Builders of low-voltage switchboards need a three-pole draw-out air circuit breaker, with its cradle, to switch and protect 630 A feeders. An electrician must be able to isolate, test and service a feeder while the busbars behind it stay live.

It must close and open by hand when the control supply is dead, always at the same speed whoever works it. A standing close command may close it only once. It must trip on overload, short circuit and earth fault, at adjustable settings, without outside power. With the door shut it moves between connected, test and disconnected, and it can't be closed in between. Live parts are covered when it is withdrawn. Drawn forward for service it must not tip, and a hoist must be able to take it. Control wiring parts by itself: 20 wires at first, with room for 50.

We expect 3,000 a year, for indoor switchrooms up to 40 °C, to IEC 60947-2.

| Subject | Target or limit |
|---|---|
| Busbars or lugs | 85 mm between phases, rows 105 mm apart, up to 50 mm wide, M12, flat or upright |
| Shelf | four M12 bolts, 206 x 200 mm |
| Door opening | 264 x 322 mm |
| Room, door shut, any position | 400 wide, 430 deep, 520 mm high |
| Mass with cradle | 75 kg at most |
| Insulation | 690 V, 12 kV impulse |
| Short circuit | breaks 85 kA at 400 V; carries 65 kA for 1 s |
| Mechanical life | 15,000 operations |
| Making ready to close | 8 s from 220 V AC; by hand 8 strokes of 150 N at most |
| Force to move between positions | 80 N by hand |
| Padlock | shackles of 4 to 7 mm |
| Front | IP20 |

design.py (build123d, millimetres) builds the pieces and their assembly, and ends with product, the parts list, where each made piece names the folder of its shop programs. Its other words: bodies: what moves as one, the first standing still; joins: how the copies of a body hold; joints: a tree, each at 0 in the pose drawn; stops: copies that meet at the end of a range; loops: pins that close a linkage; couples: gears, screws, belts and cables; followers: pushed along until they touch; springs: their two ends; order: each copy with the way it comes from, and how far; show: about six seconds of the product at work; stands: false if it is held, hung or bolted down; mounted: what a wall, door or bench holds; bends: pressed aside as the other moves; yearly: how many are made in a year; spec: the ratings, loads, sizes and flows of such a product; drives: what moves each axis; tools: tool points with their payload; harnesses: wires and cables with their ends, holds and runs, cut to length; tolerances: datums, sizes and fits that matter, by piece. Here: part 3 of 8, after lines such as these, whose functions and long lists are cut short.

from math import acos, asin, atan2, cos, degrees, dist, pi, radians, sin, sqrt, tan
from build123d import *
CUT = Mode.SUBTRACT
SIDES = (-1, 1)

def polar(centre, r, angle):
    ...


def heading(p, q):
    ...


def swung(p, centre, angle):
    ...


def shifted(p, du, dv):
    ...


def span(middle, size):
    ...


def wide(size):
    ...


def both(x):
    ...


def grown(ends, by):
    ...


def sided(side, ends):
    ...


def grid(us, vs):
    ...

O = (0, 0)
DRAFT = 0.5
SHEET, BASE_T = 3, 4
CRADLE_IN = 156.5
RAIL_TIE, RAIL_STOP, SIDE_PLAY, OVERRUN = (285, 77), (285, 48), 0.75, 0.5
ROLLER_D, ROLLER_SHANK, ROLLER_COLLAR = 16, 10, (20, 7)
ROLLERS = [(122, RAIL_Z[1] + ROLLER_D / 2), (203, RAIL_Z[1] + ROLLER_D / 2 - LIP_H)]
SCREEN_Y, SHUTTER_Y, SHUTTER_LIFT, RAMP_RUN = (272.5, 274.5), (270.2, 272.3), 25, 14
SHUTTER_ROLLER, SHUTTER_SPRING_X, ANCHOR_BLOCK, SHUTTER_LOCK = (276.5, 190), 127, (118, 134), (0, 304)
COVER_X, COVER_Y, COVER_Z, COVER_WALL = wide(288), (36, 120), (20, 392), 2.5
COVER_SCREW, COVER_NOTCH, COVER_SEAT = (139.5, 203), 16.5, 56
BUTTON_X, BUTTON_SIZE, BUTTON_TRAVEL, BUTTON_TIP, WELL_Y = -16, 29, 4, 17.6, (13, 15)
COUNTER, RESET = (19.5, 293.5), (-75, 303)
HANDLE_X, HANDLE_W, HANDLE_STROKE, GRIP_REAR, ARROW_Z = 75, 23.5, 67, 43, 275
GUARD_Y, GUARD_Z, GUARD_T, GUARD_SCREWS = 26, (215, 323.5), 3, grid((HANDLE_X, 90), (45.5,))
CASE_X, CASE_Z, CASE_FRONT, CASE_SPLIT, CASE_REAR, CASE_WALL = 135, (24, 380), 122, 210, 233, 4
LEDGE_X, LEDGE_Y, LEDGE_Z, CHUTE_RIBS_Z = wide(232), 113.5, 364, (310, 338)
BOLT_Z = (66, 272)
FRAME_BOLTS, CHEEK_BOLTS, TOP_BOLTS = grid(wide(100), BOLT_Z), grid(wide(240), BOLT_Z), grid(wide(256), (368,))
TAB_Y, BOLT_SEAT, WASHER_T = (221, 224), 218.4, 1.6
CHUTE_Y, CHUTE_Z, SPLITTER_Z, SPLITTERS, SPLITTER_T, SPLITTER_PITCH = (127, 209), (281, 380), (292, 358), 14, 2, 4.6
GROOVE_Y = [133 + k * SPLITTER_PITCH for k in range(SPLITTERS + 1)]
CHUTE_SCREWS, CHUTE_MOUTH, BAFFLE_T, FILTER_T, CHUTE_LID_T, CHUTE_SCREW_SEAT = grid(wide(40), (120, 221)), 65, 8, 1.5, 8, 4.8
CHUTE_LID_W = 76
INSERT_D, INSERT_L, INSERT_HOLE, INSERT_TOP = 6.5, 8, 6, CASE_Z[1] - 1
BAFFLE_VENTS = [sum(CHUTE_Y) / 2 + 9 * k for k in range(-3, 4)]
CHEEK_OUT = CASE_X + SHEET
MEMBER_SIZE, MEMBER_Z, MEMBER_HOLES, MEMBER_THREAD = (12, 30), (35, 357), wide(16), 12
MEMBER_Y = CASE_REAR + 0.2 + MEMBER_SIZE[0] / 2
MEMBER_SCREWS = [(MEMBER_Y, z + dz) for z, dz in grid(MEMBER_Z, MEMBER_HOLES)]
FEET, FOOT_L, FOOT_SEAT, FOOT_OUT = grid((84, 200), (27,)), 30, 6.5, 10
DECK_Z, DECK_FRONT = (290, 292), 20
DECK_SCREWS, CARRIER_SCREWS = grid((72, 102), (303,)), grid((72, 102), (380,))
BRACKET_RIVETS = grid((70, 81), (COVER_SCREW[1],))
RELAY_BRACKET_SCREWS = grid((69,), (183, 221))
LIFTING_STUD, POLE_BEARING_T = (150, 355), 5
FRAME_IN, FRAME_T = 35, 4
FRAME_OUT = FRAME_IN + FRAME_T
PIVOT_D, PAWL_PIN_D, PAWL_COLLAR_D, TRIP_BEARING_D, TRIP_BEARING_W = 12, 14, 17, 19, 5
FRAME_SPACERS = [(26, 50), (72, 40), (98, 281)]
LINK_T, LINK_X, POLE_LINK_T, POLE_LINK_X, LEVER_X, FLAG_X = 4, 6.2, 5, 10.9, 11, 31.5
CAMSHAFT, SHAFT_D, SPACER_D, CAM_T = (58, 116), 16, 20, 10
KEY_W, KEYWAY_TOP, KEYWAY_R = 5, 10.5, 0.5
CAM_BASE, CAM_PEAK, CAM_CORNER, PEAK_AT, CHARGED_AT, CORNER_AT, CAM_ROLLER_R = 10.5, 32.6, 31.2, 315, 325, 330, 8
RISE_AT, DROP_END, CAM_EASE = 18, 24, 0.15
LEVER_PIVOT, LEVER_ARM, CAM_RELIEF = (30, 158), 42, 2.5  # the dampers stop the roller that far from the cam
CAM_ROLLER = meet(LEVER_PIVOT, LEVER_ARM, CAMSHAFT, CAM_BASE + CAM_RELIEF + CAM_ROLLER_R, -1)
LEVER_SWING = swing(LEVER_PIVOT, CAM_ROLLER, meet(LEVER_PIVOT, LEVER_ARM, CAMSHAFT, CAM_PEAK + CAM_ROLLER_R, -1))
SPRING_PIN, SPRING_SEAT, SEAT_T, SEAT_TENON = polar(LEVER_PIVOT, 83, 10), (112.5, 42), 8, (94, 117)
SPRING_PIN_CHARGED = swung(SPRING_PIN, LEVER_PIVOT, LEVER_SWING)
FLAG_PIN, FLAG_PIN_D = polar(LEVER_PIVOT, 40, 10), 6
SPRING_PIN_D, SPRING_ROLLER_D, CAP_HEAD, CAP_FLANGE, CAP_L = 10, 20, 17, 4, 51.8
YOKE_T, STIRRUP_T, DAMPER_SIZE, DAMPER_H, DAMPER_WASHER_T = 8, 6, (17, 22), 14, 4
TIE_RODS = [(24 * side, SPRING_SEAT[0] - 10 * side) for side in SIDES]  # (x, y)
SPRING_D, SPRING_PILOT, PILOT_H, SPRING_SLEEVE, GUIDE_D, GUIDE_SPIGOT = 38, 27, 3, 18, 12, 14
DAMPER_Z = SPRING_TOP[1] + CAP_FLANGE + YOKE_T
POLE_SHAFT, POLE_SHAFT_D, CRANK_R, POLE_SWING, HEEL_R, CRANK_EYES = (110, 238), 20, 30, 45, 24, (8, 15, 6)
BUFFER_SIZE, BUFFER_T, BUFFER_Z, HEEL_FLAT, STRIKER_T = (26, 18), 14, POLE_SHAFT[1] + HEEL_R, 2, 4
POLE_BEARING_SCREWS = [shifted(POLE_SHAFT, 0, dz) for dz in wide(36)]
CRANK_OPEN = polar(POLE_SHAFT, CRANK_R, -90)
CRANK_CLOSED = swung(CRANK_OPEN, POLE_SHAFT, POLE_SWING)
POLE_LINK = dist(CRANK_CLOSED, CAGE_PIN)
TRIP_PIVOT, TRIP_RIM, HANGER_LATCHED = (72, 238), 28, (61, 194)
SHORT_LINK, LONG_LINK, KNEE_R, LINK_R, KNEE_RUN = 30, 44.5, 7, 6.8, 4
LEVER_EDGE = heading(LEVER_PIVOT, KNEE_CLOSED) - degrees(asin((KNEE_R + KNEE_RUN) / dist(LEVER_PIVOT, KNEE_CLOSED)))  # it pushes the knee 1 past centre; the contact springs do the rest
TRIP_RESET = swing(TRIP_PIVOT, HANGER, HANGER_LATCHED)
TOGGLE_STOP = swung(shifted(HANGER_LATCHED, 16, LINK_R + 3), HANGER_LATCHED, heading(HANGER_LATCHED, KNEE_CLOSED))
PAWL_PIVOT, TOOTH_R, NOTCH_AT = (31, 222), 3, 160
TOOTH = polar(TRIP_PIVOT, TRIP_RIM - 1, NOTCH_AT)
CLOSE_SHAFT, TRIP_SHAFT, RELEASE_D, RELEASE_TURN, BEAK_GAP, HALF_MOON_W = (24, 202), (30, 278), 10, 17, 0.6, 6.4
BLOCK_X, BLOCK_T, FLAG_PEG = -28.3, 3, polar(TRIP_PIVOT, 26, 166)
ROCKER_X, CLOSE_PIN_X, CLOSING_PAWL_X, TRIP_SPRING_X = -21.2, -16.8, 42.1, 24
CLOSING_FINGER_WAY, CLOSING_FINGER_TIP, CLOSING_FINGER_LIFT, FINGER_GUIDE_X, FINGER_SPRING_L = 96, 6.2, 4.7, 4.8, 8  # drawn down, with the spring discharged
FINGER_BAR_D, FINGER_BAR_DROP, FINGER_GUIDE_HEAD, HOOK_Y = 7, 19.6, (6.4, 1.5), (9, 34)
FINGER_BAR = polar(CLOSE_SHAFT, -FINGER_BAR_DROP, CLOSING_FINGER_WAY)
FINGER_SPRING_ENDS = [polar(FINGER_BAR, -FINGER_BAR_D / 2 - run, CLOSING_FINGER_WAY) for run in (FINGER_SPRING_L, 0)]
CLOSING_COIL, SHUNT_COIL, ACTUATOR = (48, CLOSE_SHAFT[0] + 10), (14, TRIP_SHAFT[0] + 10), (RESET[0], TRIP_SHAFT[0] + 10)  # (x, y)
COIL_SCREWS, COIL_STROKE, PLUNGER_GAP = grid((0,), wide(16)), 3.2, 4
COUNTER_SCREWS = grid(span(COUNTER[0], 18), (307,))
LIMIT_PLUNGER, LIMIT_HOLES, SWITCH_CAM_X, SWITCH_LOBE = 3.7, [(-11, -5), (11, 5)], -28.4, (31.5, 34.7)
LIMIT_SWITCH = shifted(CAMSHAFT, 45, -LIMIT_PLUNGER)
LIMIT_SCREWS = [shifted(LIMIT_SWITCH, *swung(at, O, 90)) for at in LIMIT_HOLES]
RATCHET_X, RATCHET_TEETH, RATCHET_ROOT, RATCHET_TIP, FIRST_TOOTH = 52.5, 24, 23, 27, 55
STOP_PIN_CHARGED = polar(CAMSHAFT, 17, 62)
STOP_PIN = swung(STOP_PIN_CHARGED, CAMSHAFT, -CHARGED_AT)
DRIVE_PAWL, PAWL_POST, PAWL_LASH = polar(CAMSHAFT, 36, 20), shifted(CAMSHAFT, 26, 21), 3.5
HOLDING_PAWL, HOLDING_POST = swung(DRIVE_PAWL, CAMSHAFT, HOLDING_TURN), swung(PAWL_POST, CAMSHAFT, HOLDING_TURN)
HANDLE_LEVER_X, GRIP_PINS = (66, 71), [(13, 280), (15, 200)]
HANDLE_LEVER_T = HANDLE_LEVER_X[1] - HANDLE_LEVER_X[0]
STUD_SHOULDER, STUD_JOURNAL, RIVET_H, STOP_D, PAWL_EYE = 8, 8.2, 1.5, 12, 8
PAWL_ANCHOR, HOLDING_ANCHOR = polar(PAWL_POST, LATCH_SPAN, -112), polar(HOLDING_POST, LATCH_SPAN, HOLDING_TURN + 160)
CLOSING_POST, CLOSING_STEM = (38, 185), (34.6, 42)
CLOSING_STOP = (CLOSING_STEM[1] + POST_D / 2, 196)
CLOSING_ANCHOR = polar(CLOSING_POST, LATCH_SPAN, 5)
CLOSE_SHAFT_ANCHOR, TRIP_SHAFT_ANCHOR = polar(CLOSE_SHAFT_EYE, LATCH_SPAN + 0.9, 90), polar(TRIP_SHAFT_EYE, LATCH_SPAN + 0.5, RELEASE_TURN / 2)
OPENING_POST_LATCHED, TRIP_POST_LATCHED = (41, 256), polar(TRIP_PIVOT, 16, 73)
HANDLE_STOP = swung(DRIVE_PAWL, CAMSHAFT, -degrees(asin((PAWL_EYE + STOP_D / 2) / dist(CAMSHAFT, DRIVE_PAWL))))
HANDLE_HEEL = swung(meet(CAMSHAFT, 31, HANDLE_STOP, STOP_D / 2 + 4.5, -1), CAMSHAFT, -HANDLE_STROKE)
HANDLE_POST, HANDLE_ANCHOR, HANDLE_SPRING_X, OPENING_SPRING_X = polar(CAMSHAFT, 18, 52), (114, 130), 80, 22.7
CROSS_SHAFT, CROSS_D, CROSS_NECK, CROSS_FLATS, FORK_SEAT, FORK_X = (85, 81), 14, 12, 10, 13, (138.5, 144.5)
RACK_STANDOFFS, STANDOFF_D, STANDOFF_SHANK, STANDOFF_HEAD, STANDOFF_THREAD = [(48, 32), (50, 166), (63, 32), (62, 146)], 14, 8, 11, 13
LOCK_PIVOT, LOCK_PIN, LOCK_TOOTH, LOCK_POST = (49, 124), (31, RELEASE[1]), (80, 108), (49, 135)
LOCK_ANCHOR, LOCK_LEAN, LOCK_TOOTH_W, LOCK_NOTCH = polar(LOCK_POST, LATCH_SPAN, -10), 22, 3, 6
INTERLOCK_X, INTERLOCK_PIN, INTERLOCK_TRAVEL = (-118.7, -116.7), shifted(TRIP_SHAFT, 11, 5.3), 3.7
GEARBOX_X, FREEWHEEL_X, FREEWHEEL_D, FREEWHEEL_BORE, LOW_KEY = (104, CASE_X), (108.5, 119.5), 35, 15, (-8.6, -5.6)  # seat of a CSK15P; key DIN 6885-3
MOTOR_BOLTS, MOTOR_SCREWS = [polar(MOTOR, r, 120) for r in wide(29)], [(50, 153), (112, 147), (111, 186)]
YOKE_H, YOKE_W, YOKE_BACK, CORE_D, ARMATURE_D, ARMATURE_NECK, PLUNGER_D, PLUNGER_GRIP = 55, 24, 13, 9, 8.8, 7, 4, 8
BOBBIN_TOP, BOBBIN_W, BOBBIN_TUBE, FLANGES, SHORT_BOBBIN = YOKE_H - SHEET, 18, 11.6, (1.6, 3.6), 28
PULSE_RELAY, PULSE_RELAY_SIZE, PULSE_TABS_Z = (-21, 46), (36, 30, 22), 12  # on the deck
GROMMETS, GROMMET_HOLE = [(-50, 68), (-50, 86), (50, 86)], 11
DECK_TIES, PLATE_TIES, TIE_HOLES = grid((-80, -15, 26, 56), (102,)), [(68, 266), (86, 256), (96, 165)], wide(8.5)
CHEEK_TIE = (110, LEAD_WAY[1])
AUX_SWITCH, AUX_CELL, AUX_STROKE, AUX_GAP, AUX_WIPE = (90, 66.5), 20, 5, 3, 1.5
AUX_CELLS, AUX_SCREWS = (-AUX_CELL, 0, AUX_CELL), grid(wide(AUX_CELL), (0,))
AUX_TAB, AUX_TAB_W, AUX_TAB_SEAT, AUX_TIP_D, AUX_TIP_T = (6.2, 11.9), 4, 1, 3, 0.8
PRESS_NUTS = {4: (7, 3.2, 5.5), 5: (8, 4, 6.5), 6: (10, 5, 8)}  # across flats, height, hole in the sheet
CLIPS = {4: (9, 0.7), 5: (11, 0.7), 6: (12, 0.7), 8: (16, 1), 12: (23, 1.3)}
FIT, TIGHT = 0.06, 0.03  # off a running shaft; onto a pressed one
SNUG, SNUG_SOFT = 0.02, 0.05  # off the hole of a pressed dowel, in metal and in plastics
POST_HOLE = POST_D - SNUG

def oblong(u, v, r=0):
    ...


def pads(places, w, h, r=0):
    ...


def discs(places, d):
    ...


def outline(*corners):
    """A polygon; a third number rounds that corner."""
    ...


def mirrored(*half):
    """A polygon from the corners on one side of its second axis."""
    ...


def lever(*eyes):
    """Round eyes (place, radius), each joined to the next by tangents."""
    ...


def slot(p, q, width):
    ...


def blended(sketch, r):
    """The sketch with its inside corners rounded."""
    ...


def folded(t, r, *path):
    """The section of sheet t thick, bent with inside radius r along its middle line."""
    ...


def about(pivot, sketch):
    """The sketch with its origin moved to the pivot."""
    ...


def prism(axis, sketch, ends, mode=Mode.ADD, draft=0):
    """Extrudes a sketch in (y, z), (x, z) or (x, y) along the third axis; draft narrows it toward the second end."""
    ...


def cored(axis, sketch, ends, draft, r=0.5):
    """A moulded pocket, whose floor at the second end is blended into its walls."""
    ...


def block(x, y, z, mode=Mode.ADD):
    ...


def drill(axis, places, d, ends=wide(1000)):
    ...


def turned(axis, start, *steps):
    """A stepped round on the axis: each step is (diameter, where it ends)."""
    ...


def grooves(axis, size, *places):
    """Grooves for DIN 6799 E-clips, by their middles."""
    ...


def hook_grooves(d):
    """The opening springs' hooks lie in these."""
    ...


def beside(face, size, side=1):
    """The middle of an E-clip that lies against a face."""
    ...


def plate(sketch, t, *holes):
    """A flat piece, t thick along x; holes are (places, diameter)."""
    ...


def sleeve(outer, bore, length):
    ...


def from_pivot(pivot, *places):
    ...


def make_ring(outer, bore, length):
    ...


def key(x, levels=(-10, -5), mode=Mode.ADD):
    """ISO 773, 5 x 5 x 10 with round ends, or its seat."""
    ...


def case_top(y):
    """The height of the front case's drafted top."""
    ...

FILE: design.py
def make_chute_housing():
    with BuildPart() as p:
        prism("z", oblong(wide(70), CHUTE_Y, 2), CHUTE_Z[::-1], draft=DRAFT)
        prism("z", oblong(wide(60), grown(CHUTE_Y, -3), 1), CHUTE_Z, CUT, -DRAFT)
        prism("z", oblong(wide(CHUTE_MOUTH + 0.4), grown(CHUTE_Y, -2.2), 1), (SPLITTER_Z[1], CHUTE_Z[1]), CUT, -DRAFT)
        prism("z", pads(grid((0,), GROOVE_Y), 64, SPLITTER_T + 0.1), SPLITTER_Z, CUT, -DRAFT)
    return p.part


def make_splitter():
    high = SPLITTER_Z[1] - SPLITTER_Z[0]
    with BuildPart() as p:
        prism("y", outline((-31.8, 0, 1), (-23, 0, 2), (-4, 20, 3), (0, 36, 1), (4, 20, 3), (23, 0, 2), (31.8, 0, 1), (31.8, high, 1), (-31.8, high, 1)), wide(SPLITTER_T))
    return p.part


def make_arc_runner():
    high = SPLITTER_Z[1] - SPLITTER_Z[0]
    with BuildPart() as p:
        prism("y", oblong(wide(63.6), (0, high), 1), wide(SPLITTER_T))
        prism("x", folded(SPLITTER_T, 2, (0, 5), (0, -4), (17, -11)), wide(44))
    return p.part


def make_chute_baffle():
    """Two staggered rows of ribs cool the gas."""
    y, middle = grown(CHUTE_Y, -2.4), BAFFLE_T / 2
    with BuildPart() as p:
        for end in (0, BAFFLE_T):
            prism("z", oblong(wide(CHUTE_MOUTH), y, 1), (middle, end), draft=1)
        prism("z", pads(grid((0,), [y[0] + 7 + 9 * k for k in range(8)]), 54, 6.5, 1), (0, middle), CUT, 1)
        prism("z", pads(grid((0,), BAFFLE_VENTS), 54, 6.5, 1), (BAFFLE_T, middle), CUT, 1)
    return p.part


def make_chute_filter():
    """A row of slots over each of the baffle's vents takes the last ions out of the gas: 1600 mm2 are open."""
    with BuildPart() as p:
        prism("z", oblong(wide(CHUTE_MOUTH), grown(CHUTE_Y, -2.4), 2), (0, FILTER_T))
        prism("z", pads(grid([14.5 * (k - 1.5) for k in range(4)], BAFFLE_VENTS), 11.5, 5, 1), (0, FILTER_T), CUT)
    return p.part


def make_chute_lid():
    """Two screws at each end hold it against the arc's pressure."""
    y, deep = grown(CHUTE_Y, -2.4), SPLITTER_Z[1] + BAFFLE_T + FILTER_T - CHUTE_Z[1]
    front, foot = LEDGE_Y + 0.5, CASE_FRONT + CASE_WALL
    with BuildPart() as p:
        prism("z", oblong(wide(60), (front + 0.5, foot), 1), (0, -2), draft=1)
        split(bisect_by=Plane((0, foot, case_top(foot) - CHUTE_Z[1]), z_dir=(0, *polar(O, 1, 90 + DRAFT))))
        prism("z", oblong(wide(CHUTE_LID_W), (front, CASE_REAR - 2), 3), (0, CHUTE_LID_T), draft=1)
        prism("z", oblong(wide(CHUTE_MOUTH), y, 2), (0, deep), draft=1)
        prism("z", oblong(wide(57), grown(y, -3.3), 1), (deep, 0), CUT, 1)
        prism("z", pads(grid(both(15), [y[0] + 10.5 + 8 * k for k in range(8)]), 23, 4.5, 1.5), (CHUTE_LID_T, 0), CUT, 1)
        prism("z", discs(CHUTE_SCREWS, 8.8), (CHUTE_LID_T, CHUTE_SCREW_SEAT), CUT, 1)
        prism("z", discs(CHUTE_SCREWS, 4.5), (0, CHUTE_SCREW_SEAT), CUT, -1)
        prism("z", discs(CHUTE_SCREWS, 4.5), (0, -2), CUT, -1)
    return p.part


def make_chute_insert():
    """It cuts its own thread in the thermoset."""
    return make_ring(INSERT_D, 4, -INSERT_L)


def make_pole_link():
    return plate(slot(O, (POLE_LINK, 0), 15), POLE_LINK_T, ([O, (POLE_LINK, 0)], 8))


POLE_CLIP_X = beside(POLE_LINK_X + POLE_LINK_T / 2, 6)


def make_link_pin():
    with BuildPart() as p:
        turned("x", -15.4, (8 - FIT, 15.4))
        grooves("x", 6, *both(POLE_CLIP_X))
    return p.part


def make_crank_pin():
    """The middle pole's pin also carries the toggle, both opening springs and the contact flag's slot."""
    with BuildPart() as p:
        turned("x", -33, (8 - FIT, 27))
        grooves("x", 6, *both(POLE_CLIP_X))
        hook_grooves(8)
    return p.part


def make_pole_shaft():
    shoulder = CASE_X - POLE_BEARING_T - 0.3
    with BuildPart() as p:
        turned("x", -CHEEK_OUT - 1, (SHAFT_D - FIT, -shoulder), (POLE_SHAFT_D, shoulder), (SHAFT_D - FIT, CHEEK_OUT + 1))
    return p.part


def make_pole_bearing():
    """Its screws have 0.8 of play in the cheek and are tightened last, so it lines up with the shaft as the frame plates hold it."""
    ears = from_pivot(POLE_SHAFT, *POLE_BEARING_SCREWS)
    return plate(lever((ears[0], 6), (O, 11), (ears[1], 6)), POLE_BEARING_T, ([O], SHAFT_D), (ears, 5))


def make_pole_crank():
    """Its heel carries the striker, and works the auxiliary switch."""
    eye, hub, heel = zip(((0, -CRANK_R), O, (0, HEEL_R)), CRANK_EYES)
    shape = lever(eye, hub) + (lever(hub, heel) - oblong((HEEL_FLAT, 20), (0, 40))) - outline((11.5, -20), (20, -20), (20, 20), (9, 20), (11.5, 0))
    return plate(shape, LINK_T, ([O], POLE_SHAFT_D + 0.1), ([(0, -CRANK_R)], 8))


def make_striker():
    """Welded across the heels of a pole's two cranks, it lands on the whole face of the buffer."""
    with BuildPart() as p:
        prism("y", pads([O], *BUFFER_SIZE, 2), (0, STRIKER_T))
    return p.part


def make_buffer():
    """Polyurethane of 95 Shore A: the three take the 14 J of an opening in 1.8 to 2.3 mm. That is 4.5 to 5.4 degrees of the pole shaft; the cages have room for 6.5."""
    with BuildPart() as p:
        prism("y", pads([O], *BUFFER_SIZE, 2), (-BUFFER_T, 0))
    return p.part


# ---------------------------------------------------------------- Chassis
def cheek(side):
    """A side of the body: its tabs go under the case bolts, its tail lifts the shutter."""
    slope = atan2(SHUTTER_LIFT, RAMP_RUN)
    crest = shifted(SHUTTER_ROLLER, -RAMP_RUN - 0.5 - 5 * tan(slope / 2), SHUTTER_LIFT - 5)
    toe = shifted(crest, RAMP_RUN, -SHUTTER_LIFT)
    x, y = side * (CASE_X + SHEET / 2), sum(TAB_Y) / 2
    rear, tail, low, high = TAB_Y[0] - 3, MEMBER_Y + MEMBER_SIZE[0] / 2, MEMBER_Z[0] + MEMBER_SIZE[1] / 2, MEMBER_Z[1] - MEMBER_SIZE[1] / 2
    prism("x", outline((40.5, 26, 3), (58, 26), (58, 20), (tail, 20, 3), (tail, low, 3), (rear, low, 1), (rear, 170, 5), (toe[0], 170, 2), toe, crest, (rear, crest[1], 5),
                       (rear, high, 5), (tail, high, 3), (tail, 386, 5), (60, 386, 5), (60, 186, 3), (40.5, 186, 3))
          - discs([(COVER_SEAT + 2, COVER_SCREW[1])], 12), span(x, SHEET))
    for z in BOLT_Z:
        prism("z", folded(SHEET, 3, (x, rear - 5), (x, y), (side * 110, y)), span(z, 24))
    drill("y", CHEEK_BOLTS, 6.6)
    drill("x", [POLE_SHAFT], 20)
    drill("x", [CROSS_SHAFT], CROSS_D)
    drill("x", [*ROLLERS, LIFTING_STUD], ROLLER_SHANK)
    drill("x", FEET, 4)
    drill("x", BRACKET_RIVETS + CARRIER_SCREWS, 4.1)
    drill("x", DECK_SCREWS, 4.5)
    drill("x", MEMBER_SCREWS + POLE_BEARING_SCREWS, 6.6)


def make_left_cheek():
    with BuildPart() as p:
        cheek(-1)
        drill("x", RACK_STANDOFFS, 6.6)
        drill("x", [LOCK_PIVOT], 8)
        drill("x", RELAY_BRACKET_SCREWS, 12)  # a driver reaches the relay's bracket through these
        drill("x", [LOCK_ANCHOR], POST_HOLE)
        drill("x", [shifted(CHEEK_TIE, 0, dz) for dz in TIE_HOLES], 4.5)
    return p.part


def make_right_cheek():
    with BuildPart() as p:
        cheek(1)
        drill("x", MOTOR_SCREWS, 5.5)
    return p.part


def make_cross_member():
    """Two of these close the cheeks into a frame, which keeps the racking and lifting forces out of the moulded case."""
    with BuildPart() as p:
        prism("x", pads([O], *MEMBER_SIZE), both(CASE_X))
        for side in SIDES:
            for d, depth in ((6, MEMBER_THREAD), (5, MEMBER_THREAD + 1.5)):
                drill("x", grid((0,), MEMBER_HOLES), d, sided(side, (CASE_X - depth, CASE_X)))
    return p.part


STUD_CLIP = beside(STUD_JOURNAL, 6)


def rivet_end(d, grip, riveted):
    """A shank that is pressed through a plate and riveted over behind it."""
    head = 1.3 * d
    if riveted:
        turned("z", -grip - RIVET_H, (head, -grip), (d + TIGHT, 0))
    else:
        turned("z", -grip - round(RIVET_H * (head / d) ** 2, 1), (d + TIGHT, 0))


def stud(grip, collar, riveted, shank=8, end=18.3, lead=0):
    with BuildPart() as p:
        rivet_end(shank, grip, riveted)
        turned("z", 0, collar, (8 - FIT, end))
        if lead:
            chamfer(p.edges().sort_by(Axis.Z)[-1], lead)
        grooves("z", 6, collar[1] + STUD_CLIP)
    return p.part


def make_stud(riveted=True):
    """Carries one of the body's right rollers; its collar guides the body between the rails, and its end between the cradle's sides."""
    return stud(SHEET, ROLLER_COLLAR, riveted, ROLLER_SHANK, CRADLE_IN - CHEEK_OUT - SIDE_PLAY, 1)


def make_guide_stud(riveted=True):
    """Carries a left roller. The earth spring holds its end against the cradle's side, and there the blades stand right under their strips."""
    return stud(SHEET, ROLLER_COLLAR, riveted, ROLLER_SHANK, CRADLE_IN - CHEEK_OUT - FIT, 1.5)


def make_lock_stud(riveted=True):
    return stud(SHEET, (16, STUD_SHOULDER), riveted)


def make_drive_stud(riveted=True):
    return stud(HANDLE_LEVER_T, (12, STUD_SHOULDER), riveted)


def make_holding_stud(riveted=True):
    return stud(FRAME_T, (12, STUD_SHOULDER), riveted)


def make_lifting_stud(riveted=True):
    """A sling's eye or a lifting plate goes behind its head."""
    with BuildPart() as p:
        rivet_end(ROLLER_SHANK, SHEET, riveted)
        turned("z", 0, (15, 12), (24, 16))
    return p.part


def make_body_roller():
    return sleeve(ROLLER_D, 8, 8)


def make_foot():
    """The body stands on four of these when it is out of the cradle."""
    front, rear = wide(FOOT_L)
    section = outline((-2.5, -20, 1), (1.5, -20), (1.5, -18), (6, -18), (6, -20), (FOOT_OUT, -20, 1), (FOOT_OUT, 6, 1), (SHEET, 6), (SHEET, -7), (0, -7), (0, -3.5), (-2.5, -3.5))
    with BuildPart() as p:
        for end in (front, rear):
            prism("y", section, (0, end), draft=DRAFT)
        cored("x", oblong(wide(FOOT_L - 6), (-15.5, -9.5), 1), (FOOT_OUT, 0.5), 1)
        prism("x", oblong(wide(FOOT_L - 8), (-12, 3), 1) - discs([O], 12.5), (FOOT_OUT, 5.5), CUT, 1)
        drill("x", [O], 4.5)
        drill("x", [O], 8.5, (FOOT_SEAT, FOOT_OUT))
    return p.part


def make_cover_bracket():
    x, y = CASE_X - 1, COVER_SEAT + 1
    with BuildPart() as p:
        prism("z", Pos(-CASE_X, 0) * folded(2, 1.6, (x, 87), (x, y), (COVER_X[1], y)), wide(15))
        drill("y", [(COVER_SCREW[0] - CASE_X, 0)], PRESS_NUTS[4][2])
        drill("x", [(y, 0) for y, _ in BRACKET_RIVETS], 4.1)
    return p.part


def make_deck():
    x, z = CASE_X - 1, sum(DECK_Z) / 2
    flat, root = x - 3, DECK_FRONT + 4
    coils = [CLOSING_COIL, SHUNT_COIL, ACTUATOR]
    with BuildPart() as p:
        prism("z", outline((-flat, 112), (-flat, 42, 3), (-100, 42, 3), (-100, root), (36, root), (36, root - 2), (59, root - 2), (59, 40, 3), (flat, 40, 3), (flat, 112)), DECK_Z)
        prism("y", folded(2, 2, (-x, 311), (-x, z), (x, z), (x, 311)), (62, 112))
        prism("x", folded(2, 2, (DECK_FRONT + 1, 313), (DECK_FRONT + 1, z), (40, z)), (-100, 34))
        drill("x", DECK_SCREWS, PRESS_NUTS[4][2])
        drill("y", COUNTER_SCREWS, 3)
        drill("y", [RESET], 5.2)
        drill("z", coils, 6)
        drill("z", GROMMETS, GROMMET_HOLE)
        drill("z", [shifted(at, 0, dy) for at in DECK_TIES for dy in TIE_HOLES], 4.5)
        prism("z", pads([shifted(AUX_SWITCH, 0, y) for y in both(AUX_TAB[1])], 63, 7.5, 2), DECK_Z, CUT)
        drill("z", [PULSE_RELAY] + [shifted(AUX_SWITCH, *s) for s in AUX_SCREWS], 4.5)
        drill("z", GUARD_SCREWS, 3)
        drill("z", [shifted(c, *s) for c in coils for s in COIL_SCREWS], 3.4)
    return p.part


def make_grommet():
    with BuildPart() as p:
        turned("z", -2, (GROMMET_HOLE + 4, 0), (GROMMET_HOLE, 2), (GROMMET_HOLE + 4, 4))
        drill("z", [O], GROMMET_HOLE - 3)
        rims = p.edges().filter_by(GeomType.CIRCLE).group_by(Axis.Z)
        fillet(rims[0] + rims[-1], 1)
    return p.part

# ---------------------------------------------------------------- Mechanism
def frame_plate(side):
    x, y = side * (FRAME_IN + FRAME_T / 2), CASE_FRONT - FRAME_T / 2
    rear, relief = CASE_FRONT - 2, CASE_FRONT - 12
    shape = outline((16, 39, 5), (40, 39, 2), (40, 24, 3), (rear + 1.5, 24), (rear + 1.5, 215), (rear, 215), (rear, DECK_Z[0]), (16, DECK_Z[0], 8))
    shape -= pads(grid((relief + 10,), BOLT_Z[1:]), 20, 44) + slot(POLE_SHAFT, shifted(POLE_SHAFT, 20, 0), POLE_SHAFT_D + 0.1)
    prism("x", shape, span(x, FRAME_T))
    block(span(x, FRAME_T), (relief, CASE_FRONT), span(BOLT_Z[0], 32), CUT)
    for z in BOLT_Z:
        prism("z", folded(FRAME_T, 4, (x, relief - 1), (x, y), (side * 60, y)), span(z, 24))
    drill("y", FRAME_BOLTS, 6.6)
    drill("x", [CAMSHAFT], 20)
    drill("x", [CROSS_SHAFT], CROSS_D + 1)
    drill("x", [LEVER_PIVOT, TRIP_PIVOT, PAWL_PIVOT, CLOSE_SHAFT, CRANK_OPEN], 10)
    drill("x", [TRIP_SHAFT], TRIP_BEARING_D - SNUG / 2)
    block(span(x, FRAME_T), grown(SEAT_TENON, 0.1), (SPRING_SEAT[1] - SEAT_T, SPRING_SEAT[1] + 0.5), CUT)
    drill("x", FRAME_SPACERS, 5.5)


def make_left_frame_plate():
    with BuildPart() as p:
        frame_plate(-1)
        drill("x", RELAY_BRACKET_SCREWS, 4)
        drill("x", LIMIT_SCREWS, 3)
        prism("x", pads([LIMIT_SWITCH], 13, 13, 1), (-FRAME_OUT, -FRAME_IN), CUT)
        drill("x", [shifted(at, dy, 0) for at in PLATE_TIES for dy in TIE_HOLES], 4.5)
    return p.part


def make_right_frame_plate():
    with BuildPart() as p:
        frame_plate(1)
        drill("x", [HOLDING_PAWL], 8)
        drill("x", [HANDLE_STOP], 10)
        drill("x", [HANDLE_ANCHOR], 6 - SNUG)
        drill("x", [HOLDING_ANCHOR, CLOSING_ANCHOR, CLOSING_STOP, CLOSE_SHAFT_ANCHOR, TRIP_SHAFT_ANCHOR], POST_HOLE)
    return p.part


def make_frame_spacer():
    with BuildPart() as p:
        turned("x", -FRAME_IN, (12, FRAME_IN))
        for side in SIDES:
            drill("x", [O], 5, sided(side, (FRAME_IN - 12, FRAME_IN)))
    return p.part


def make_shaft_bush():
    with BuildPart() as p:
        turned("z", -1.5, (23, 0), (20 + TIGHT, FRAME_T))
        drill("z", [O], SHAFT_D)
    return p.part


def pivot_pin(d, end=FRAME_OUT):
    """A pin whose shoulders are trapped between the frame plates."""
    turned("x", -FRAME_OUT, (d - 2 - FIT, -FRAME_IN), (d - FIT, FRAME_IN), (d - 2 - FIT, end))


LEVER_GAP, LEVER_CLIP = 2 * LEVER_X - LINK_T - 0.2, beside(CLOSING_PAWL_X + 3, 8)
TRIP_SLEEVE_X, PAWL_SLEEVE_X, ROCKER_SLEEVE_X = (4.1, FLAG_X - 1.6), (3.1, FRAME_IN - 0.1), (ROCKER_X + 2.1, -3.1)
BLOCK_SLEEVE_X = (BLOCK_X + BLOCK_T / 2 + 0.1, -TRIP_SLEEVE_X[0])
PAWL_COLLAR_X = (BLOCK_SLEEVE_X[0] + 0.7, ROCKER_X - 2.1)
RELEASE_CLIPS = (beside(-FRAME_OUT, 8, -1), beside(-FRAME_IN, 8))
CAMSHAFT_CLIPS = (beside(-FRAME_OUT, 12, -1), beside(88, 12))
KEYS_X, LOW_KEY_X = (0, RATCHET_X, SWITCH_CAM_X), sum(FREEWHEEL_X) / 2
SWITCH_SPACER_X = grown((SWITCH_CAM_X, 0), -CAM_T / 2 - 0.1)
FREEWHEEL_SPACER_X = (CAMSHAFT_CLIPS[1] + CLIPS[12][1] / 2, FREEWHEEL_X[0])


def make_lever_pin():
    """Its collar lies between the drive lever's plates."""
    with BuildPart() as p:
        pivot_pin(PIVOT_D, 48)
        prism("x", discs([O], 15), wide(LEVER_GAP))
        grooves("x", 8, LEVER_CLIP)
        hook_grooves(PIVOT_D)
    return p.part


def make_trip_lever_pin():
    """The closed breaker bends it with 3.4 kN, so it has no groove; sleeves place the lever and the flags."""
    with BuildPart() as p:
        pivot_pin(PIVOT_D)
    return p.part


def make_trip_sleeve():
    return sleeve(15, PIVOT_D + 0.2, TRIP_SLEEVE_X[1] - TRIP_SLEEVE_X[0])


def make_block_sleeve():
    return sleeve(15, PIVOT_D + 0.2, BLOCK_SLEEVE_X[1] - BLOCK_SLEEVE_X[0])


def make_pawl_sleeve():
    return sleeve(PAWL_COLLAR_D, PAWL_PIN_D + 0.2, PAWL_SLEEVE_X[1] - PAWL_SLEEVE_X[0])


def make_rocker_sleeve():
    return sleeve(PAWL_COLLAR_D, PAWL_PIN_D + 0.2, ROCKER_SLEEVE_X[1] - ROCKER_SLEEVE_X[0])


def make_pawl_pin():
    """The latch bends it with 2.7 kN (190 MPa), and with 7.4 kN (515 MPa) at 85 kA, so it has no groove; its collar and two sleeves place rocker and pawl."""
    with BuildPart() as p:
        pivot_pin(PIVOT_D)
        turned("x", PAWL_COLLAR_X[0], (PAWL_COLLAR_D, PAWL_COLLAR_X[1]), (PAWL_PIN_D - FIT, FRAME_IN))
    return p.part


def keyed_bore(broached=True):
    return discs([O], SHAFT_D) + ([oblong(wide(KEY_W), (-KEYWAY_TOP, 0), KEYWAY_R)] if broached else [])


def make_camshaft():
    """The freewheel's seat is 15 n6, with a key."""
    with BuildPart() as p:
        turned("x", -FRAME_OUT - 3.5, (SHAFT_D - FIT, FREEWHEEL_X[0]), (FREEWHEEL_BORE + SNUG, FREEWHEEL_X[1]),
               (FREEWHEEL_BORE - 0.6, FREEWHEEL_X[1] + 2), (FREEWHEEL_BORE - FIT, CASE_X - 1))
        chamfer(p.edges().sort_by(Axis.X)[-1], 1)
        grooves("x", 12, *CAMSHAFT_CLIPS)
        for x in KEYS_X:
            key(x, mode=CUT)
        key(LOW_KEY_X, LOW_KEY, CUT)
    return p.part


def cam_outline():
    """A rise that eases toward the peak, a short fall that runs the shaft onto its latch against a friction of up to 0.22, then the drop."""
    start = heading(CAMSHAFT, CAM_ROLLER)
    rise = [polar(O, CAM_BASE + (CAM_PEAK - CAM_BASE) * t * (1 + CAM_EASE * (1 - t)), start - RISE_AT - (PEAK_AT - RISE_AT) * t) for t in (k / 14 for k in range(15))]
    corner, foot = polar(O, CAM_CORNER, start - CORNER_AT), polar(O, CAM_BASE, start + DROP_END)
    with BuildSketch() as s:
        with BuildLine():
            for k in range(0, 14, 2):
                ThreePointArc(*rise[k:k + 3])
            ThreePointArc(rise[-1], polar(O, (CAM_PEAK + CAM_CORNER) / 2, start - (PEAK_AT + CORNER_AT) / 2), corner)
            Line(corner, foot)
            ThreePointArc(foot, polar(O, CAM_BASE, start), rise[0])
        make_face()
    return blended(s.sketch, 5.5)


CAM_HOLE = polar(O, 17, heading(CAMSHAFT, CAM_ROLLER) + 100)  # for the milling fixture


def make_cam():
    return plate(cam_outline() - keyed_bore(), CAM_T, ([CAM_HOLE], 6.6))


def make_switch_cam(broached=True):
    """Its lobe stops the motor half way through the shaft's free run onto the latch, and starts it again once the spring has fired."""
    low, high = SWITCH_LOBE
    lobe = [(*polar(O, r, -CHARGED_AT - a), 1) for r, a in ((low, -10.5), (high, -1), (high, 8), (low, 16))]
    shape = discs([O], 26) + discs([(0, -5)], 21) + outline(O, polar(O, 12, 70 - CHARGED_AT), *lobe, polar(O, 12, -70 - CHARGED_AT))
    return plate(shape - keyed_bore(broached), CAM_T)


def make_switch_spacer():
    return sleeve(SPACER_D, SHAFT_D + 0.2, SWITCH_SPACER_X[1] - SWITCH_SPACER_X[0])


def make_cam_spacer():
    return sleeve(SPACER_D, SHAFT_D + 0.2, FRAME_IN - 6.7)


def make_ratchet_spacer():
    return sleeve(SPACER_D, SHAFT_D + 0.2, RATCHET_X - 5.2 - FRAME_OUT)


def make_freewheel_spacer():
    """The freewheel's inner ring lies between this and the end bush."""
    return sleeve(SPACER_D, SHAFT_D + 0.2, FREEWHEEL_SPACER_X[1] - FREEWHEEL_SPACER_X[0])


def make_ratchet(broached=True):
    angles = [FIRST_TOOTH + k * 360 / RATCHET_TEETH for k in range(RATCHET_TEETH)]
    teeth = [corner for a in angles for corner in ((*polar(O, RATCHET_ROOT - 0.4, a), 0.6), polar(O, RATCHET_TIP, a))]
    return plate(outline(*teeth) - keyed_bore(broached), CAM_T, (from_pivot(CAMSHAFT, STOP_PIN), 8 - SNUG))


def make_ratchet_pawl():
    tip = [polar(CAMSHAFT, r, FIRST_TOOTH - PAWL_LASH) for r in (RATCHET_ROOT + 0.7, RATCHET_TIP + 2)]
    shape = outline(*tip, (*shifted(CAMSHAFT, 29, 26), 6), polar(DRIVE_PAWL, 6.5, 35), polar(DRIVE_PAWL, 6.5, 175), shifted(CAMSHAFT, 22, 18.5))
    return plate(about(DRIVE_PAWL, shape + discs([DRIVE_PAWL], 14)), 8, ([O], 8), (from_pivot(DRIVE_PAWL, PAWL_POST), POST_HOLE))


def make_handle_lever():
    shape = lever((GRIP_PINS[0], 6), (GRIP_PINS[1], 7), ((33, 152), 9), (CAMSHAFT, 21)) + lever((CAMSHAFT, 9), (HANDLE_HEEL, 4.5))
    shape += lever((polar(CAMSHAFT, 15 - PAWL_EYE, heading(CAMSHAFT, DRIVE_PAWL) + 90), 15), (DRIVE_PAWL, PAWL_EYE))
    holes = [([CAMSHAFT], 20), ([DRIVE_PAWL], 8), (GRIP_PINS, 4 - SNUG), ([PAWL_ANCHOR, HANDLE_POST], POST_HOLE)]
    return plate(about(CAMSHAFT, shape), HANDLE_LEVER_T, *[(from_pivot(CAMSHAFT, *at), d) for at, d in holes])


def make_handle_stop(riveted=True):
    """It ends the stroke both ways; its foot spreads a full pull on the frame plate."""
    with BuildPart() as p:
        rivet_end(10, FRAME_T, riveted)
        turned("z", 0, (25, 4), (STOP_D, HANDLE_LEVER_X[1] - FRAME_OUT))
    return p.part


def make_handle_hub(riveted=True):
    """Pressed into the lever and rolled over."""
    rim = (21.6, HANDLE_LEVER_T + 1) if riveted else (20 + TIGHT, HANDLE_LEVER_T + 2.6)
    with BuildPart() as p:
        turned("x", RATCHET_X + 5.1 - HANDLE_LEVER_X[0], (24, 0), (20 + TIGHT, HANDLE_LEVER_T), rim, (19, 88 - HANDLE_LEVER_X[0]))
        drill("x", [O], SHAFT_D)
    return p.part


def grip_rim(wall):
    """The grip's open rear edge, from its chin up."""
    return [polar(CAMSHAFT, 36 - wall, 232 + wall), (GRIP_REAR + wall, 100), (GRIP_REAR + wall, 152), (23.5 + wall, 200), (21 + wall, 307.2 - 1.2 * wall)]


def grip_profile(wall):
    """The handle from the side: a bowed blade that runs into the round shroud of its hub."""
    root, rim = polar(CAMSHAFT, 36 - wall, 150), grip_rim(wall)
    with BuildSketch() as s:
        with BuildLine():
            ThreePointArc((5 + wall, 307 - wall), (1.5 + wall, 250), (5 + wall, 195))
            ThreePointArc((5 + wall, 195), (13 + wall, 163), root)
            ThreePointArc(root, polar(CAMSHAFT, 36 - wall, 190), rim[0])
            Polyline(*rim, (5 + wall, 307 - wall))
        make_face()
    return about(CAMSHAFT, s.sketch)


def grip_solid(profile, width):
    """The profile between drafted flanks; the width holds at the front."""
    with BuildPart() as p:
        prism("x", profile, wide(width + 2))
        prism("y", pads([O], width + 0.8, 500), (GRIP_REAR + 5 - CAMSHAFT[0], -CAMSHAFT[0]), Mode.INTERSECT, DRAFT)
    return p.part


def grip_hollow():
    return grip_solid(grip_profile(2.5), 2 * (HANDLE_X - HANDLE_LEVER_X[0]))


def grip_arrow():
    """A shallow recess in the blade's face, which points the way of the stroke."""
    with BuildPart() as p:
        prism("y", Pos(0, ARROW_Z - CAMSHAFT[1]) * mirrored((0.5, 0), (7.5, 6.5), (3, 6.5), (3, 18)), (-CAMSHAFT[0], 8 - CAMSHAFT[0]))
        prism("x", Pos(0.3, 0) * grip_profile(0), wide(HANDLE_W), CUT)
    return p.part


def make_handle_grip(drilled=True):
    lip = about(CAMSHAFT, oblong((2.5, 7), (304.5, 307), 1))
    with BuildPart() as p:
        add(grip_solid(grip_profile(0) + lip, HANDLE_W))
        add(grip_hollow(), mode=CUT)
        add(grip_arrow(), mode=CUT)
        if drilled:
            drill("x", from_pivot(CAMSHAFT, *GRIP_PINS), 4 - SNUG)
    return p.part


def make_drive_lever():
    """Its hook draws the closing finger down as the spring fires, and lets it up again when the spring is charged."""
    nose, jaw = polar(LEVER_PIVOT, 82, LEVER_EDGE), FINGER_BAR[1] + FINGER_BAR_D / 2
    (tip, throat), root = HOOK_Y, LEVER_PIVOT[1]
    shape = lever((CAM_ROLLER, 7.5), (LEVER_PIVOT, 11), (SPRING_PIN, 10)) + outline(LEVER_PIVOT, SPRING_PIN, polar(SPRING_PIN, 10, 40), (*nose, 3))
    shape += outline((throat, root), (throat + 14, root), (throat + 6, jaw + 6, 5), (tip, jaw + 3.5, 2), (tip, jaw, 1), (throat, jaw, 3))
    holes = [(LEVER_PIVOT, PIVOT_D), (SPRING_PIN, SPRING_PIN_D - SNUG), (CAM_ROLLER, 8 - SNUG), (FLAG_PIN, FLAG_PIN_D - SNUG)]
    return plate(about(LEVER_PIVOT, shape), LINK_T, *[(from_pivot(LEVER_PIVOT, at), d) for at, d in holes])


def make_cam_roller():
    return sleeve(2 * CAM_ROLLER_R, 8.1, LEVER_GAP)


def make_spring_roller():
    return sleeve(SPRING_ROLLER_D, SPRING_PIN_D + 0.1, (LEVER_GAP - STIRRUP_T) / 2 - 0.3)


def make_spring_cap():
    """The pilots of cap and guide centre the outer spring, and are the seats of the inner one."""
    with BuildPart() as p:
        turned("z", -CAP_L, (SPRING_SLEEVE, -PILOT_H), (SPRING_PILOT, 0), (SPRING_D, CAP_FLANGE), (LEVER_GAP - 0.8, CAP_HEAD))
        drill("z", [O], GUIDE_D, (-CAP_L, CAP_HEAD - 6))
    return p.part


def make_spring_yoke():
    """It lies on the cap and ends the stroke on two dampers, 4.4 before the toggle meets its stop. Their tie rods also cage the springs, so pack and lever go in and out unloaded."""
    ears, (w, d) = from_pivot((0, SPRING_SEAT[0]), *TIE_RODS), DAMPER_SIZE
    (x, y), r = ears[1], SPRING_D / 2
    half = [(x - w / 2, y - d / 2), (x + w / 2, y - d / 2, 3), (x + w / 2, y + d / 2 - 0.5, 3), (x - 1, y + d / 2 - 0.5, 3), (r * 0.75, r, 5), (-r / 2, r)]
    with BuildPart() as p:
        prism("z", outline(*half, *[(-u, -v, *rest) for u, v, *rest in half]), (0, YOKE_T))
        drill("z", [O], LEVER_GAP - 0.5)
        drill("z", ears, 6.6)
    return p.part


def make_spring_stirrup():
    """Welded on the yoke, it reaches over the spring pin between the rollers, so the dampers stop the drive lever as well as the spring."""
    y, crown, foot, r = SPRING_SEAT[0], SPRING_PIN[1] + SPRING_PIN_D / 2 + 0.2, LEVER_GAP / 2 + 0.5, SPRING_D / 2 - 1
    front, rear = SPRING_PIN_CHARGED[0] - SPRING_PIN_D / 2 - 1, LEVER_PIVOT[0] + dist(LEVER_PIVOT, SPRING_PIN) + SPRING_PIN_D / 2 + 0.7
    return plate(outline((y - r, DAMPER_Z), (y - foot, DAMPER_Z), (front, crown, 5), (rear, crown, 5), (rear, crown - 9), (y + foot, DAMPER_Z + 6), (y + foot, DAMPER_Z),
                         (y + r, DAMPER_Z), (rear - 1, crown + 8, 8), (front - 3, crown + 8, 8)), STIRRUP_T)


def make_damper():
    """Polyurethane of 95 Shore A, which grips its rod. The pair takes the 11 J that a closing leaves in 2.4 to 2.7 mm, and the 25 J of a blank shot in 3.6 to 4."""
    with BuildPart() as p:
        prism("z", pads([O], *DAMPER_SIZE, 3), (0, DAMPER_H))
        drill("z", [O], 5.8)
    return p.part


def make_damper_washer():
    """Its long side lies against the frame plate and keeps the damper square."""
    w, d = DAMPER_SIZE
    with BuildPart() as p:
        prism("z", oblong((-w / 2, FRAME_IN - TIE_RODS[1][0] - 0.3), wide(d), 1), (0, DAMPER_WASHER_T))
        drill("z", [O], 6.4)
    return p.part


def make_spring_guide():
    with BuildPart() as p:
        turned("z", -SEAT_T, (GUIDE_SPIGOT + TIGHT, 0), (SPRING_PILOT, PILOT_H), (SPRING_SLEEVE, 12), (GUIDE_D - FIT, 74))
    return p.part


def make_spring_seat():
    with BuildPart() as p:
        prism("z", oblong(both(FRAME_IN - 0.1), span(SPRING_SEAT[0] - 1, 44), 3) + oblong(both(FRAME_OUT), SEAT_TENON), (-SEAT_T, 0))
        drill("z", [(0, SPRING_SEAT[0])], GUIDE_SPIGOT)
        drill("z", TIE_RODS, 6)
    return p.part


def make_trip_lever():
    """Drawn latched: the opening pawl's tooth lies in the notch of its rim, whose flank drives it out against a friction of up to 0.24."""
    rim = discs([TRIP_PIVOT], 2 * TRIP_RIM) & outline(TRIP_PIVOT, polar(TRIP_PIVOT, 60, NOTCH_AT - 25), polar(TRIP_PIVOT, 60, NOTCH_AT + 45))
    arms = lever((TRIP_POST_LATCHED, 5), (TRIP_PIVOT, 12), (HANGER_LATCHED, 8)) + lever((TRIP_PIVOT, 9), (TOGGLE_STOP, 7))
    notch = lever((TOOTH, TOOTH_R + 0.02), (polar(TRIP_PIVOT, TRIP_RIM + 6, NOTCH_AT - 1.5), TOOTH_R + 1.2))
    hollow = discs([swung(PAWL_PIVOT, TRIP_PIVOT, TRIP_RESET + 2)], 22.5)  # passes the pawl's hub while the buffers give
    holes = [(TRIP_PIVOT, PIVOT_D), (HANGER_LATCHED, 8.1), (TOGGLE_STOP, 6 - SNUG), (TRIP_POST_LATCHED, POST_HOLE)]
    return plate(about(TRIP_PIVOT, blended(arms + rim, 2) - notch - hollow), 8, *[(from_pivot(TRIP_PIVOT, at), d) for at, d in holes])


def make_short_link():
    return plate(slot(O, (SHORT_LINK, 0), 2 * LINK_R), LINK_T, ([O], 8 - SNUG), ([(SHORT_LINK, 0)], 8))


def make_long_link():
    return plate(slot(O, (LONG_LINK, 0), 2 * LINK_R), 8, ([O, (LONG_LINK, 0)], 8))


def make_knee_roller():
    return sleeve(2 * KNEE_R, 8, POLE_LINK_T)


def beak(shaft, rear):
    """The end of a pawl that bears on the edge of a half-moon shaft, and passes over its flat."""
    return outline(shifted(shaft, RELEASE_D / 2, BEAK_GAP), (rear, shaft[1] + BEAK_GAP), (rear, shaft[1] + 7, 3), shifted(shaft, RELEASE_D / 2, 5))


def make_opening_pawl():
    shape = lever((PAWL_PIVOT, 10.5), ((38, 246), 4.5), (OPENING_POST_LATCHED, 4.5), ((48, 270), 4), ((48, 279), 4)) + slot(polar(TOOTH, 8, NOTCH_AT), TOOTH, 2 * TOOTH_R) + beak(TRIP_SHAFT, 52)
    return plate(about(PAWL_PIVOT, shape), 6, ([O], PAWL_PIN_D), (from_pivot(PAWL_PIVOT, OPENING_POST_LATCHED), POST_HOLE))


def make_closing_pawl():
    nose = polar(STOP_PIN_CHARGED, 4 + TOOTH_R, 125)
    shape = lever((nose, TOOTH_R), ((60, 148), 5), (LEVER_PIVOT, 9), (CLOSING_POST, 5)) + oblong(CLOSING_STEM, (CLOSING_POST[1], CLOSE_SHAFT[1] + 1)) + beak(CLOSE_SHAFT, CLOSING_STEM[1])
    return plate(about(LEVER_PIVOT, shape), 6, ([O], 10), (from_pivot(LEVER_PIVOT, CLOSING_POST), POST_HOLE))


# Cross pins of the release shafts as (x, angle), with the flat level
FINGER_HOLES, CLOSE_LONG_PINS = grid((CLOSE_PIN_X, FINGER_GUIDE_X), (CLOSING_FINGER_WAY - RELEASE_TURN,)), [(CLOSING_COIL[0], -RELEASE_TURN / 2)]
TRIP_SHORT_PINS = [(ROCKER_X, -90 - RELEASE_TURN / 2)]
TRIP_LONG_PINS = [(TRIP_SPRING_X, -90 - RELEASE_TURN / 2), (SHUNT_COIL[0], -RELEASE_TURN / 2), (ACTUATOR[0], -RELEASE_TURN / 2), (INTERLOCK_X[1] + 2.2, -RELEASE_TURN / 2)]
TRIP_SHAFT_CLIPS = (beside(-FRAME_IN - TRIP_BEARING_W, 8, -1), RELEASE_CLIPS[1], beside(INTERLOCK_X[0] - 0.1, 8, -1))


def cross_holes(pins, d):
    for x, angle in pins:
        add(Pos(x, 0, 0) * Rot(angle - 90, 0, 0) * Cylinder(d / 2, 2 * RELEASE_D, mode=Mode.PRIVATE), mode=CUT)


def release_shaft(ends, flat_x, pins, clip_xs, milled):
    with BuildPart() as p:
        turned("x", ends[0], (RELEASE_D - FIT, ends[1]))
        grooves("x", 8, *clip_xs)
        if milled:
            block(span(flat_x, HALF_MOON_W), wide(RELEASE_D), (0, RELEASE_D), CUT)
            cross_holes(pins, 4 - SNUG)
    return p.part


def make_closing_shaft(milled=True):
    """Its second half-moon is for the closing block."""
    with BuildPart() as p:
        add(release_shaft((-42, 53), CLOSING_PAWL_X, CLOSE_LONG_PINS, RELEASE_CLIPS, milled))
        if milled:
            block(span(BLOCK_X, HALF_MOON_W), (0, RELEASE_D), wide(RELEASE_D), CUT)
            cross_holes(FINGER_HOLES, 4)
    return p.part


def make_closing_finger():
    """It slides through the closing shaft, and the green button turns the shaft by its tip. Each shot draws it down off the button, and the shaft springs back.
    Under a button that is still held it can't rise, so the recharged spring stays latched until there is a fresh push."""
    foot, seat = span(-FINGER_BAR_DROP, FINGER_BAR_D)
    with BuildPart() as p:
        turned("z", foot, (4 + TIGHT, seat), (5.5, -RELEASE_D / 2 - CLOSING_FINGER_LIFT), (4 - FIT, CLOSING_FINGER_TIP))
        chamfer(p.edges().sort_by(Axis.Z)[-1], 0.3)
    return p.part


def make_finger_bar():
    """It lies under the drive lever's two hooks."""
    with BuildPart() as p:
        turned("x", CLOSE_PIN_X - 4.2, (FINGER_BAR_D, LEVER_X + LINK_T / 2))
        drill("z", [(CLOSE_PIN_X, 0)], 4)
        drill("z", [(FINGER_GUIDE_X, 0)], 4.4)
    return p.part


def make_finger_guide():
    """Pressed into the closing shaft; its head is the seat of the finger's spring."""
    seat = -dist(CLOSE_SHAFT, FINGER_SPRING_ENDS[0])
    with BuildPart() as p:
        turned("z", seat - FINGER_GUIDE_HEAD[1], (FINGER_GUIDE_HEAD[0], seat), (4 + TIGHT, RELEASE_D / 2 - 1))
    return p.part


def make_closing_block():
    """While the breaker is closed its weight lays its shoe over the edge of the closing shaft's flat, so the recharged spring can't be fired. The contact flag lifts it as the breaker opens."""
    reach, way = dist(TRIP_PIVOT, polar(CLOSE_SHAFT, RELEASE_D / 2, 90 + RELEASE_TURN)) - 0.3, heading(TRIP_PIVOT, CLOSE_SHAFT)
    shoe = (discs([O], 2 * reach) - discs([O], 101)) & outline(O, polar(O, 70, way - 20), polar(O, 70, way - 6))
    peg = heading(TRIP_PIVOT, FLAG_PEG) - degrees(asin(5.5 / dist(TRIP_PIVOT, FLAG_PEG)))
    arms = lever((O, 9), (polar(O, 45, way - 2.5), 3.2), (polar(O, 53.5, way - 8.5), 3.2)) + slot(O, polar(O, 28, peg), 6)
    return plate(shoe + arms - discs(from_pivot(TRIP_PIVOT, swung(PAWL_PIVOT, TRIP_PIVOT, 1)), PIVOT_D + 0.8), BLOCK_T, ([O], PIVOT_D))


def make_trip_shaft(milled=True):
    return release_shaft((-122, 41), 0, TRIP_SHORT_PINS + TRIP_LONG_PINS, TRIP_SHAFT_CLIPS, milled)


def make_opening_rocker():
    """Takes the red button's push up to the trip shaft."""
    shape = lever(((BUTTON_TIP + 2.5, 167.5), 2.5), ((33, 177), 3.2), ((37.5, 204), 3.5), (PAWL_PIVOT, 9.2), ((43, 254), 4), ((36.6, 268.5), 3))
    return plate(about(PAWL_PIVOT, shape), 4, ([O], PAWL_PIN_D))


CONTACT_FLAG_SWING, SPRING_FLAG_SWING = 13, -12


def flag(side, face_end, angles, tail):
    """A curved face behind its window, on an arm whose tail rides on a pin of the mechanism."""
    wedge = outline(TRIP_PIVOT, *[polar(TRIP_PIVOT, 90, a) for a in angles])
    face = (discs([TRIP_PIVOT], 136) - discs([TRIP_PIVOT], 132)) & wedge
    with BuildPart() as p:
        prism("x", discs([O], 16), sided(side, (FLAG_X - 1.5, FRAME_IN - 0.2)))
        for arm in (lever((polar(TRIP_PIVOT, 63.5, 166), 4), (TRIP_PIVOT, 5)), tail):
            prism("x", about(TRIP_PIVOT, arm), span(side * FLAG_X, 3))
        for end in (face_end, side * (FRAME_IN - 0.5)):
            prism("x", about(TRIP_PIVOT, face), (side * (FLAG_X + 1.5), end), draft=DRAFT)
        drill("x", [O], PIVOT_D + 0.1)
    return p.part


def make_contact_flag():
    closed = swung(CRANK_CLOSED, TRIP_PIVOT, -CONTACT_FLAG_SWING)
    near, far = (polar(at, run, heading(CRANK_OPEN, closed)) for at, run in ((CRANK_OPEN, -3), (closed, 1)))  # the buffers give, and the toggle passes its centre
    with BuildPart() as p:
        add(flag(-1, 0.5, (142, 170), slot(TRIP_PIVOT, CRANK_OPEN, 9) + slot(near, far, 14) - slot(near, far, 8.3)))
        prism("x", discs(from_pivot(TRIP_PIVOT, FLAG_PEG), 5), (1.5 - FLAG_X, BLOCK_X + BLOCK_T / 2), draft=DRAFT)
    return p.part


def make_spring_flag():
    """Its weight and the counter's plunger keep its tail on the drive lever's flag pin."""
    far = swung(swung(FLAG_PIN, LEVER_PIVOT, LEVER_SWING), TRIP_PIVOT, -SPRING_FLAG_SWING)
    way = heading(FLAG_PIN, far)
    tail = [(polar(at, FLAG_PIN_D / 2 + 3, way - 90), 3) for at in (polar(FLAG_PIN, -8, way), far)]
    return flag(1, 3, (154, 182), lever((TRIP_PIVOT, 5), *tail))


# ---------------------------------------------------------------- Closing coil, shunt coil and trip actuator
def yoke(foot_hole, top_hole=None):
    low, high = SHEET / 2, YOKE_H - SHEET / 2
    with BuildPart() as p:
        prism("y", folded(SHEET, 2.4, (10, low), (-YOKE_BACK, low), (-YOKE_BACK, high), (10, high)), wide(YOKE_W))
        drill("z", [O], foot_hole, (0, SHEET))
        if top_hole:
            drill("z", [O], top_hole, (BOBBIN_TOP, YOKE_H))
        drill("z", COIL_SCREWS, 3, (0, SHEET))
    return p.part


def make_coil_yoke():
    return yoke(CORE_D, ARMATURE_NECK)
